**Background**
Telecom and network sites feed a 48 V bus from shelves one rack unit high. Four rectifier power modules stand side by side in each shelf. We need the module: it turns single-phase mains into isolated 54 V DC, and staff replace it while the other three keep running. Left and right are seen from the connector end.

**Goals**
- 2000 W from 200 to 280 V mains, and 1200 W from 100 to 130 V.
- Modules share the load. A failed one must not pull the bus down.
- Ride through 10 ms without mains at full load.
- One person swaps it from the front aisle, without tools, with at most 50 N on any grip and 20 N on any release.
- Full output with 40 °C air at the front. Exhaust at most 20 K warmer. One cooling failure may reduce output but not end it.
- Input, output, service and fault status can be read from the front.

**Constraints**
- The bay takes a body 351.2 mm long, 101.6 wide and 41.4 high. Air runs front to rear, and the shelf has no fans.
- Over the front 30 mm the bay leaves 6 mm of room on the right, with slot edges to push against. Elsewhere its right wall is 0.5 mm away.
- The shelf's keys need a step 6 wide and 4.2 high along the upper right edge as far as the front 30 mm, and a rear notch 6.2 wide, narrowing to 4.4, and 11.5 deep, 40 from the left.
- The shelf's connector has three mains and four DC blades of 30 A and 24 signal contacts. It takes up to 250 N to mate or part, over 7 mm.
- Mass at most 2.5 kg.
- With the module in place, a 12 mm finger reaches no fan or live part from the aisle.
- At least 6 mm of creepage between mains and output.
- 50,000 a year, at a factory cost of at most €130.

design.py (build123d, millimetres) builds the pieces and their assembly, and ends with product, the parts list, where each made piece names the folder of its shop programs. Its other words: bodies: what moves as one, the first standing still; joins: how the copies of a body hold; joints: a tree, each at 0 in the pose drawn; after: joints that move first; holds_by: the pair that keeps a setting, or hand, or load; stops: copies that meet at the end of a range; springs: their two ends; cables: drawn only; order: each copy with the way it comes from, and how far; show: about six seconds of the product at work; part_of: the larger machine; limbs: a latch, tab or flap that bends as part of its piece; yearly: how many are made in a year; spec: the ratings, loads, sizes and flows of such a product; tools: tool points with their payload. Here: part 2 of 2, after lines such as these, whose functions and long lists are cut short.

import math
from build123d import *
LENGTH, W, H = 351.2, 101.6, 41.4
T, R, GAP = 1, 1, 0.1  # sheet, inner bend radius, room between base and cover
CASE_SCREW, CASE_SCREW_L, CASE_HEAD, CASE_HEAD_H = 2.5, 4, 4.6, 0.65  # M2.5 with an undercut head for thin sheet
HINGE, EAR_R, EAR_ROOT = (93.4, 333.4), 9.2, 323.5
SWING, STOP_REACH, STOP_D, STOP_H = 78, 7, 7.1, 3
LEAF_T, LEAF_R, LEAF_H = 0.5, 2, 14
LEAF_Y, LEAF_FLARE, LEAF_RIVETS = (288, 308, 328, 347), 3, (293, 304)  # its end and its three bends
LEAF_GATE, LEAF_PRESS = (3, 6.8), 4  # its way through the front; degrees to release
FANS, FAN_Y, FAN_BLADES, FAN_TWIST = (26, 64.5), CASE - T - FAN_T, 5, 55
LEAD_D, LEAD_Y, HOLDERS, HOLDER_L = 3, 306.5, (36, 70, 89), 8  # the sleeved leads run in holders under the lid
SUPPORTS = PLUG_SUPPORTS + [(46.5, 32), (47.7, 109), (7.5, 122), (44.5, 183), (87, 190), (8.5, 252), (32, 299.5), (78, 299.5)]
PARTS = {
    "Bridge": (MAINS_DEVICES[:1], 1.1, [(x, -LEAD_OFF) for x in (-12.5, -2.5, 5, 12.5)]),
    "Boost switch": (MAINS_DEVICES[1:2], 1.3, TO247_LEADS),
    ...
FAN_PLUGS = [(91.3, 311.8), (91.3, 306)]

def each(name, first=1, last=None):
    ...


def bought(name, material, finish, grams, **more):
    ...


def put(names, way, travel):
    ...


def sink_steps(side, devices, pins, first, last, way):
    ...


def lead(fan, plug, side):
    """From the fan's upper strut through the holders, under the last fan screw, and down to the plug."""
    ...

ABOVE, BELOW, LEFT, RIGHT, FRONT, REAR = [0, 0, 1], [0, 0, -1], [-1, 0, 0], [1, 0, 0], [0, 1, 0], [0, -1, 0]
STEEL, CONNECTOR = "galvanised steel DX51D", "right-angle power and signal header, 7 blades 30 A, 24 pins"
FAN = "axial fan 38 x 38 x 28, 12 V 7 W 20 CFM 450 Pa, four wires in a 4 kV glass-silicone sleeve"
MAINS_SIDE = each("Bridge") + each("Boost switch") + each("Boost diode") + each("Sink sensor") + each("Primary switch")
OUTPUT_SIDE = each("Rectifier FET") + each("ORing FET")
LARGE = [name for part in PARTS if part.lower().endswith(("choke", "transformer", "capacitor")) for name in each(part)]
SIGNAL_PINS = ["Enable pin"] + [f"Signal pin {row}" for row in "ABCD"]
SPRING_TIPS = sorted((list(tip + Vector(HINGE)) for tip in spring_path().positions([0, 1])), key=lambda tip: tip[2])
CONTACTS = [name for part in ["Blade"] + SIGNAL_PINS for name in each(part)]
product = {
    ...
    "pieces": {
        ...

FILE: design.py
        "Case screw": bought("thin-sheet screw M2.5 x 4, cross recess, undercut countersunk head 4.6 x 0.65, with locking patch", "steel", "zinc steel", 0.2,
                             threads=[{"male": True, "d": CASE_SCREW, "pitch": 0.45, "from": [0, 0, -CASE_HEAD_H], "to": [0, 0, -CASE_SCREW_L]}]),
        "Rivet": bought("solid rivet 2.5 x 4, low countersunk head 4 x 0.7", "cold-heading steel C10C", "zinc steel", 0.2, set=True),
        "Lead holder": bought("self-adhesive cable holder 8 x 8, for two leads of 3 mm", "PA6 V0", "white plastic", 0.2),
        "Connector screw": {"bought": "ISO7045 M3x8"},

        "Board screw": {"bought": "ISO7045 M3x5"},
        "Device screw": {"bought": "ISO7045 M3x10"},
        "Spring washer": {"bought": "DIN137 M3"},
        "Fan screw": {"bought": "ISO7045 M3x35"},
        "Fan nut": {"bought": "ISO10511 M3"},
        "Sink pin": bought("knurled heat sink solder pin 2 x 8", "tinned brass", "tin", 0.3),
        "Connector housing": bought(CONNECTOR, "PBT-GF30 V0", "black plastic", 22),
        "Blade": bought(CONNECTOR, "copper", "gold", 3),
        **{name: bought(CONNECTOR, "phosphor bronze", "gold", grams) for name, grams in zip(SIGNAL_PINS, (0.05, 0.06, 0.08, 0.09, 0.11))},
        "Bridge": bought("bridge rectifier GBJ, 25 A 800 V, loss 22 W at 12.8 A", "epoxy", "black plastic", 7),
        "Boost switch": bought("MOSFET TO-247, 650 V 45 mOhm, loss 9 W", "epoxy", "black plastic", 6),
        "Boost diode": bought("SiC diode TO-247-2, 650 V 20 A, loss 7 W", "epoxy", "black plastic", 6),
        "Sink sensor": bought("NTC thermistor 100k in a screw-on housing", "epoxy", "black plastic", 1.5),
        "Primary switch": bought("MOSFET TO-247, 650 V 65 mOhm, loss 6 W", "epoxy", "black plastic", 6),
        "Rectifier FET": bought("MOSFET TO-247, 200 V 8 mOhm, loss 3 W", "epoxy", "black plastic", 6),
        "ORing FET": bought("MOSFET TO-247, 100 V 2 mOhm, loss 3 W", "epoxy", "black plastic", 6),
        "Filter choke": bought("common-mode choke 2 x 2 mH 16 A, loss 2 W", "copper on ferrite", "copper", 48),
        "Boost choke": bought("toroidal choke, 50 turns of 1.6 on two High Flux cores 33 x 20 x 11 of 60 mu, 300 uH, 180 uH at 18 A, loss 10 W",
                              "copper on nickel-iron powder", "copper", 160),
        "Resonant choke": bought("ferrite choke PQ26, 12 uH 13 A, 32 A peak, loss 3 W", "ferrite and copper", "dark grey plastic", 48),
        "Transformer": bought("ferrite transformer PQ40, 15 : 4 + 4 turns, 50 uH, 3 kV, loss 10 W", "ferrite and copper", "yellow plastic", 190),
        "Auxiliary transformer": bought("flyback transformer EF20, 12 V and 15 V, 3 kV, loss 1 W", "ferrite and copper", "yellow plastic", 14),
        "Gate transformer": bought("gate drive transformer E13, 1 : 1 : 1", "ferrite and copper", "yellow plastic", 4),
        "Bulk capacitor": bought("snap-in electrolytic capacitor 470 uF 450 V, 35 x 30, short terminals, cropped", "aluminium", "brown plastic", 44),
        "Output fuse": bought("telecom cartridge fuse 10 x 38 with solder pins, fast, 60 A 170 V DC, breaks 100 kA, loss 2 W at 37 A",
                              "copper and ceramic", "white plastic", 9),
        "Control header": bought("pin header 1x14, 2.54 mm pitch, angled", "brass in PBT", "black plastic", 1),
        "Lamp header": bought("pin header 1x5, 2.54 mm pitch, angled", "brass in PBT", "black plastic", 0.4),
        "Shelf header": bought("pin header 1x7, 2.54 mm pitch, angled", "brass in PBT", "black plastic", 0.5),
        "Fan frame": bought(FAN, "PBT-GF30 V0", "black plastic", 28),
        "Fan rotor": bought(FAN, "PBT-GF30 V0", "dark grey plastic", 18),
    },
    "bodies": {"case": ["Base-1"], "handle": ["Handle-1"], "left fan": ["Fan rotor-1"], "right fan": ["Fan rotor-2"]},
    "joins": [["Hinge pin-1", "Base-1", "press"], ["Stop-1", "Base-1", "press"],  # stop and standoffs are self-clinching
              ["Top liner-1", "Cover-1", "glue"], ["Liner-1", "Base-1", "glue"], ["Baffle-1", "Top liner-1", "glue"], ["Light pipe-1", "Base-1", "stake"],
              *[[name, "Top liner-1", "glue"] for name in each("Lead holder", 1, len(HOLDERS))],
              *[[name, "Latch spring-1", "stake"] for name in each("Rivet", 1, 2)],
              *[[f"{name} header-1", f"{name} card-1", "solder"] for name in ("Control", "Lamp", "Shelf")],
              *[[name, "Base-1", "press"] for name in each("Standoff", 1, len(SUPPORTS))],
              *[[name, sink, "press"] for name, sink in zip(each("Sink pin"), ["Mains sink-1"] * 2 + ["Output sink-1"] * 2)],
              *[[name, "Main board-1", "solder"] for part in PARTS for name in each(part)],
              *[[name, "Main board-1", "glue"] for name in LARGE]],  # silicone steadies what is too heavy for its leads
    "limbs": [{"name": "latch", "of": "Latch spring-1", "box": [[0, LEAF_Y[1], 0], [LEAF_GATE[1], LENGTH + 1, H]],
               "at": [T + LEAF_T / 2, LEAF_Y[1], H / 2], "axis": ABOVE, "range": [0, LEAF_PRESS]}],
    "joints": [{"name": "swing", "type": "hinge", "on": "case", "moves": "handle", "at": [*HINGE, H / 2], "axis": BELOW,
                "range": [0, SWING], "after": {"latch": LEAF_PRESS}, "holds_by": ["Latch spring-1", "Handle-1"]},
               *[{"name": name, "type": "hinge", "on": "case", "moves": name, "at": [x, FAN_Y, H / 2], "axis": FRONT}
                 for name, x in zip(("left fan", "right fan"), FANS)]],
    "stops": [{"joint": "swing", "at": 0, "between": ["Handle-1", "Cover-1"]}, {"joint": "swing", "at": SWING, "between": ["Handle-1", "Stop-1"]}],
    "springs": [{"copy": "Handle spring-1", "from": ["case", SPRING_TIPS[0]], "to": ["handle", SPRING_TIPS[1]]}],
    # The leads lie taut in their holders. Only their last 50 are free, beside the fans, to be plugged in with the lid stood on its edge.
    "cables": [lead(x, plug, side) for x, plug, side in zip(FANS, FAN_PLUGS, (1, -1))],
    "order": [
        sink_steps("Mains", MAINS_SIDE, each("Sink pin", 1, 2), 1, 6, RIGHT),
        sink_steps("Output", OUTPUT_SIDE, each("Sink pin", 3, 4), 7, 11, LEFT),
        {"group": "control", "steps": [{"put": ["Control card-1"]}, put(["Control header-1"], LEFT, 10)]},
        {"group": "lamps", "steps": [{"put": ["Lamp card-1"]}, put(["Lamp header-1"], REAR, 10)]},
        {"group": "shelf", "steps": [{"put": ["Shelf card-1"]}, put(["Shelf header-1"], LEFT, 10)]},
        {"group": "board", "steps": [{"put": ["Main board-1"]}, put(["Connector housing-1"] + CONTACTS, ABOVE, 15), put(["@Mains"], ABOVE, 15),
                                     put(["@shelf"], ABOVE, 45), put(["@Output"], ABOVE, 15), put(each("Output fuse") + LARGE, ABOVE, 45),
                                     put(["@control"], ABOVE, 45), put(["@lamps"], ABOVE, 45)]},
        {"group": "lid", "steps": [{"put": ["Cover-1"]}, put(["Top liner-1"], BELOW, 45),
                                   put(["Fan frame-1", "Fan rotor-1"], BELOW, 45), put(["Fan frame-2", "Fan rotor-2"], BELOW, 45),
                                   put(each("Fan screw", 1, 4), FRONT, 40), put(each("Fan nut", 1, 4), REAR, 10),
                                   put(["Baffle-1"] + each("Lead holder", 1, len(HOLDERS)), BELOW, 10)]},
        {"put": ["Base-1"]},
        put(each("Standoff", 1, len(SUPPORTS)) + ["Stop-1"], BELOW, 10),
        put(["Latch spring-1"], RIGHT, 10),
        put(each("Rivet", 1, 2), LEFT, 10),
        put(["Light pipe-1"], FRONT, 30),
        put(["Handle-1"], FRONT, 30),
        put(["Handle spring-1"], RIGHT, 25),
        put(["Hinge pin-1"], BELOW, 45),
        put(["Clip-1"], RIGHT, 10),
        put(["Liner-1"], ABOVE, 45),
        put(["@board"], ABOVE, 45),
        put(each("Spring washer", 1, len(SUPPORTS)), ABOVE, 45),
        put(each("Connector screw", 1, 2) + each("Board screw", 1, len(SUPPORTS) - 2), ABOVE, 45),
        put(["@lid"], ABOVE, 45),
        put(["Case screw-1"], REAR, 10),
        put(each("Case screw", 2, 3), LEFT, 10),
        put(each("Case screw", 4, 5), RIGHT, 10),
    ],
    "show": [{"move": {"latch": LEAF_PRESS}, "seconds": 0.4}, {"move": {"swing": SWING}, "seconds": 1.2}, {"move": {"swing": 0}, "seconds": 1.2},
             {"move": {"latch": 0}, "seconds": 0.3}, {"light": True, "seconds": 0.6},
             {"move": {"left fan": 1800, "right fan": 1800}, "seconds": 2.5, "steady": True}],

    "spec": {"size": [None, LENGTH, H], "grams": 2190, "volts": 230, "watts": 2000,
             "swap": {"pull": FRONT, "grip": "Handle-1", "release": "latch", "tools": False},
             "air": {"in": FRONT, "watts": 100, "rise": 15},
             "amps": {"Blade-1": 12.8, "Blade-2": 12.8, **{name: 18.5 for name in each("Blade", 4, 7)}},
             "live": {"Mains sink-1": 400},
             "loads": [{"joint": "swing", "newtons": 50}]},
}
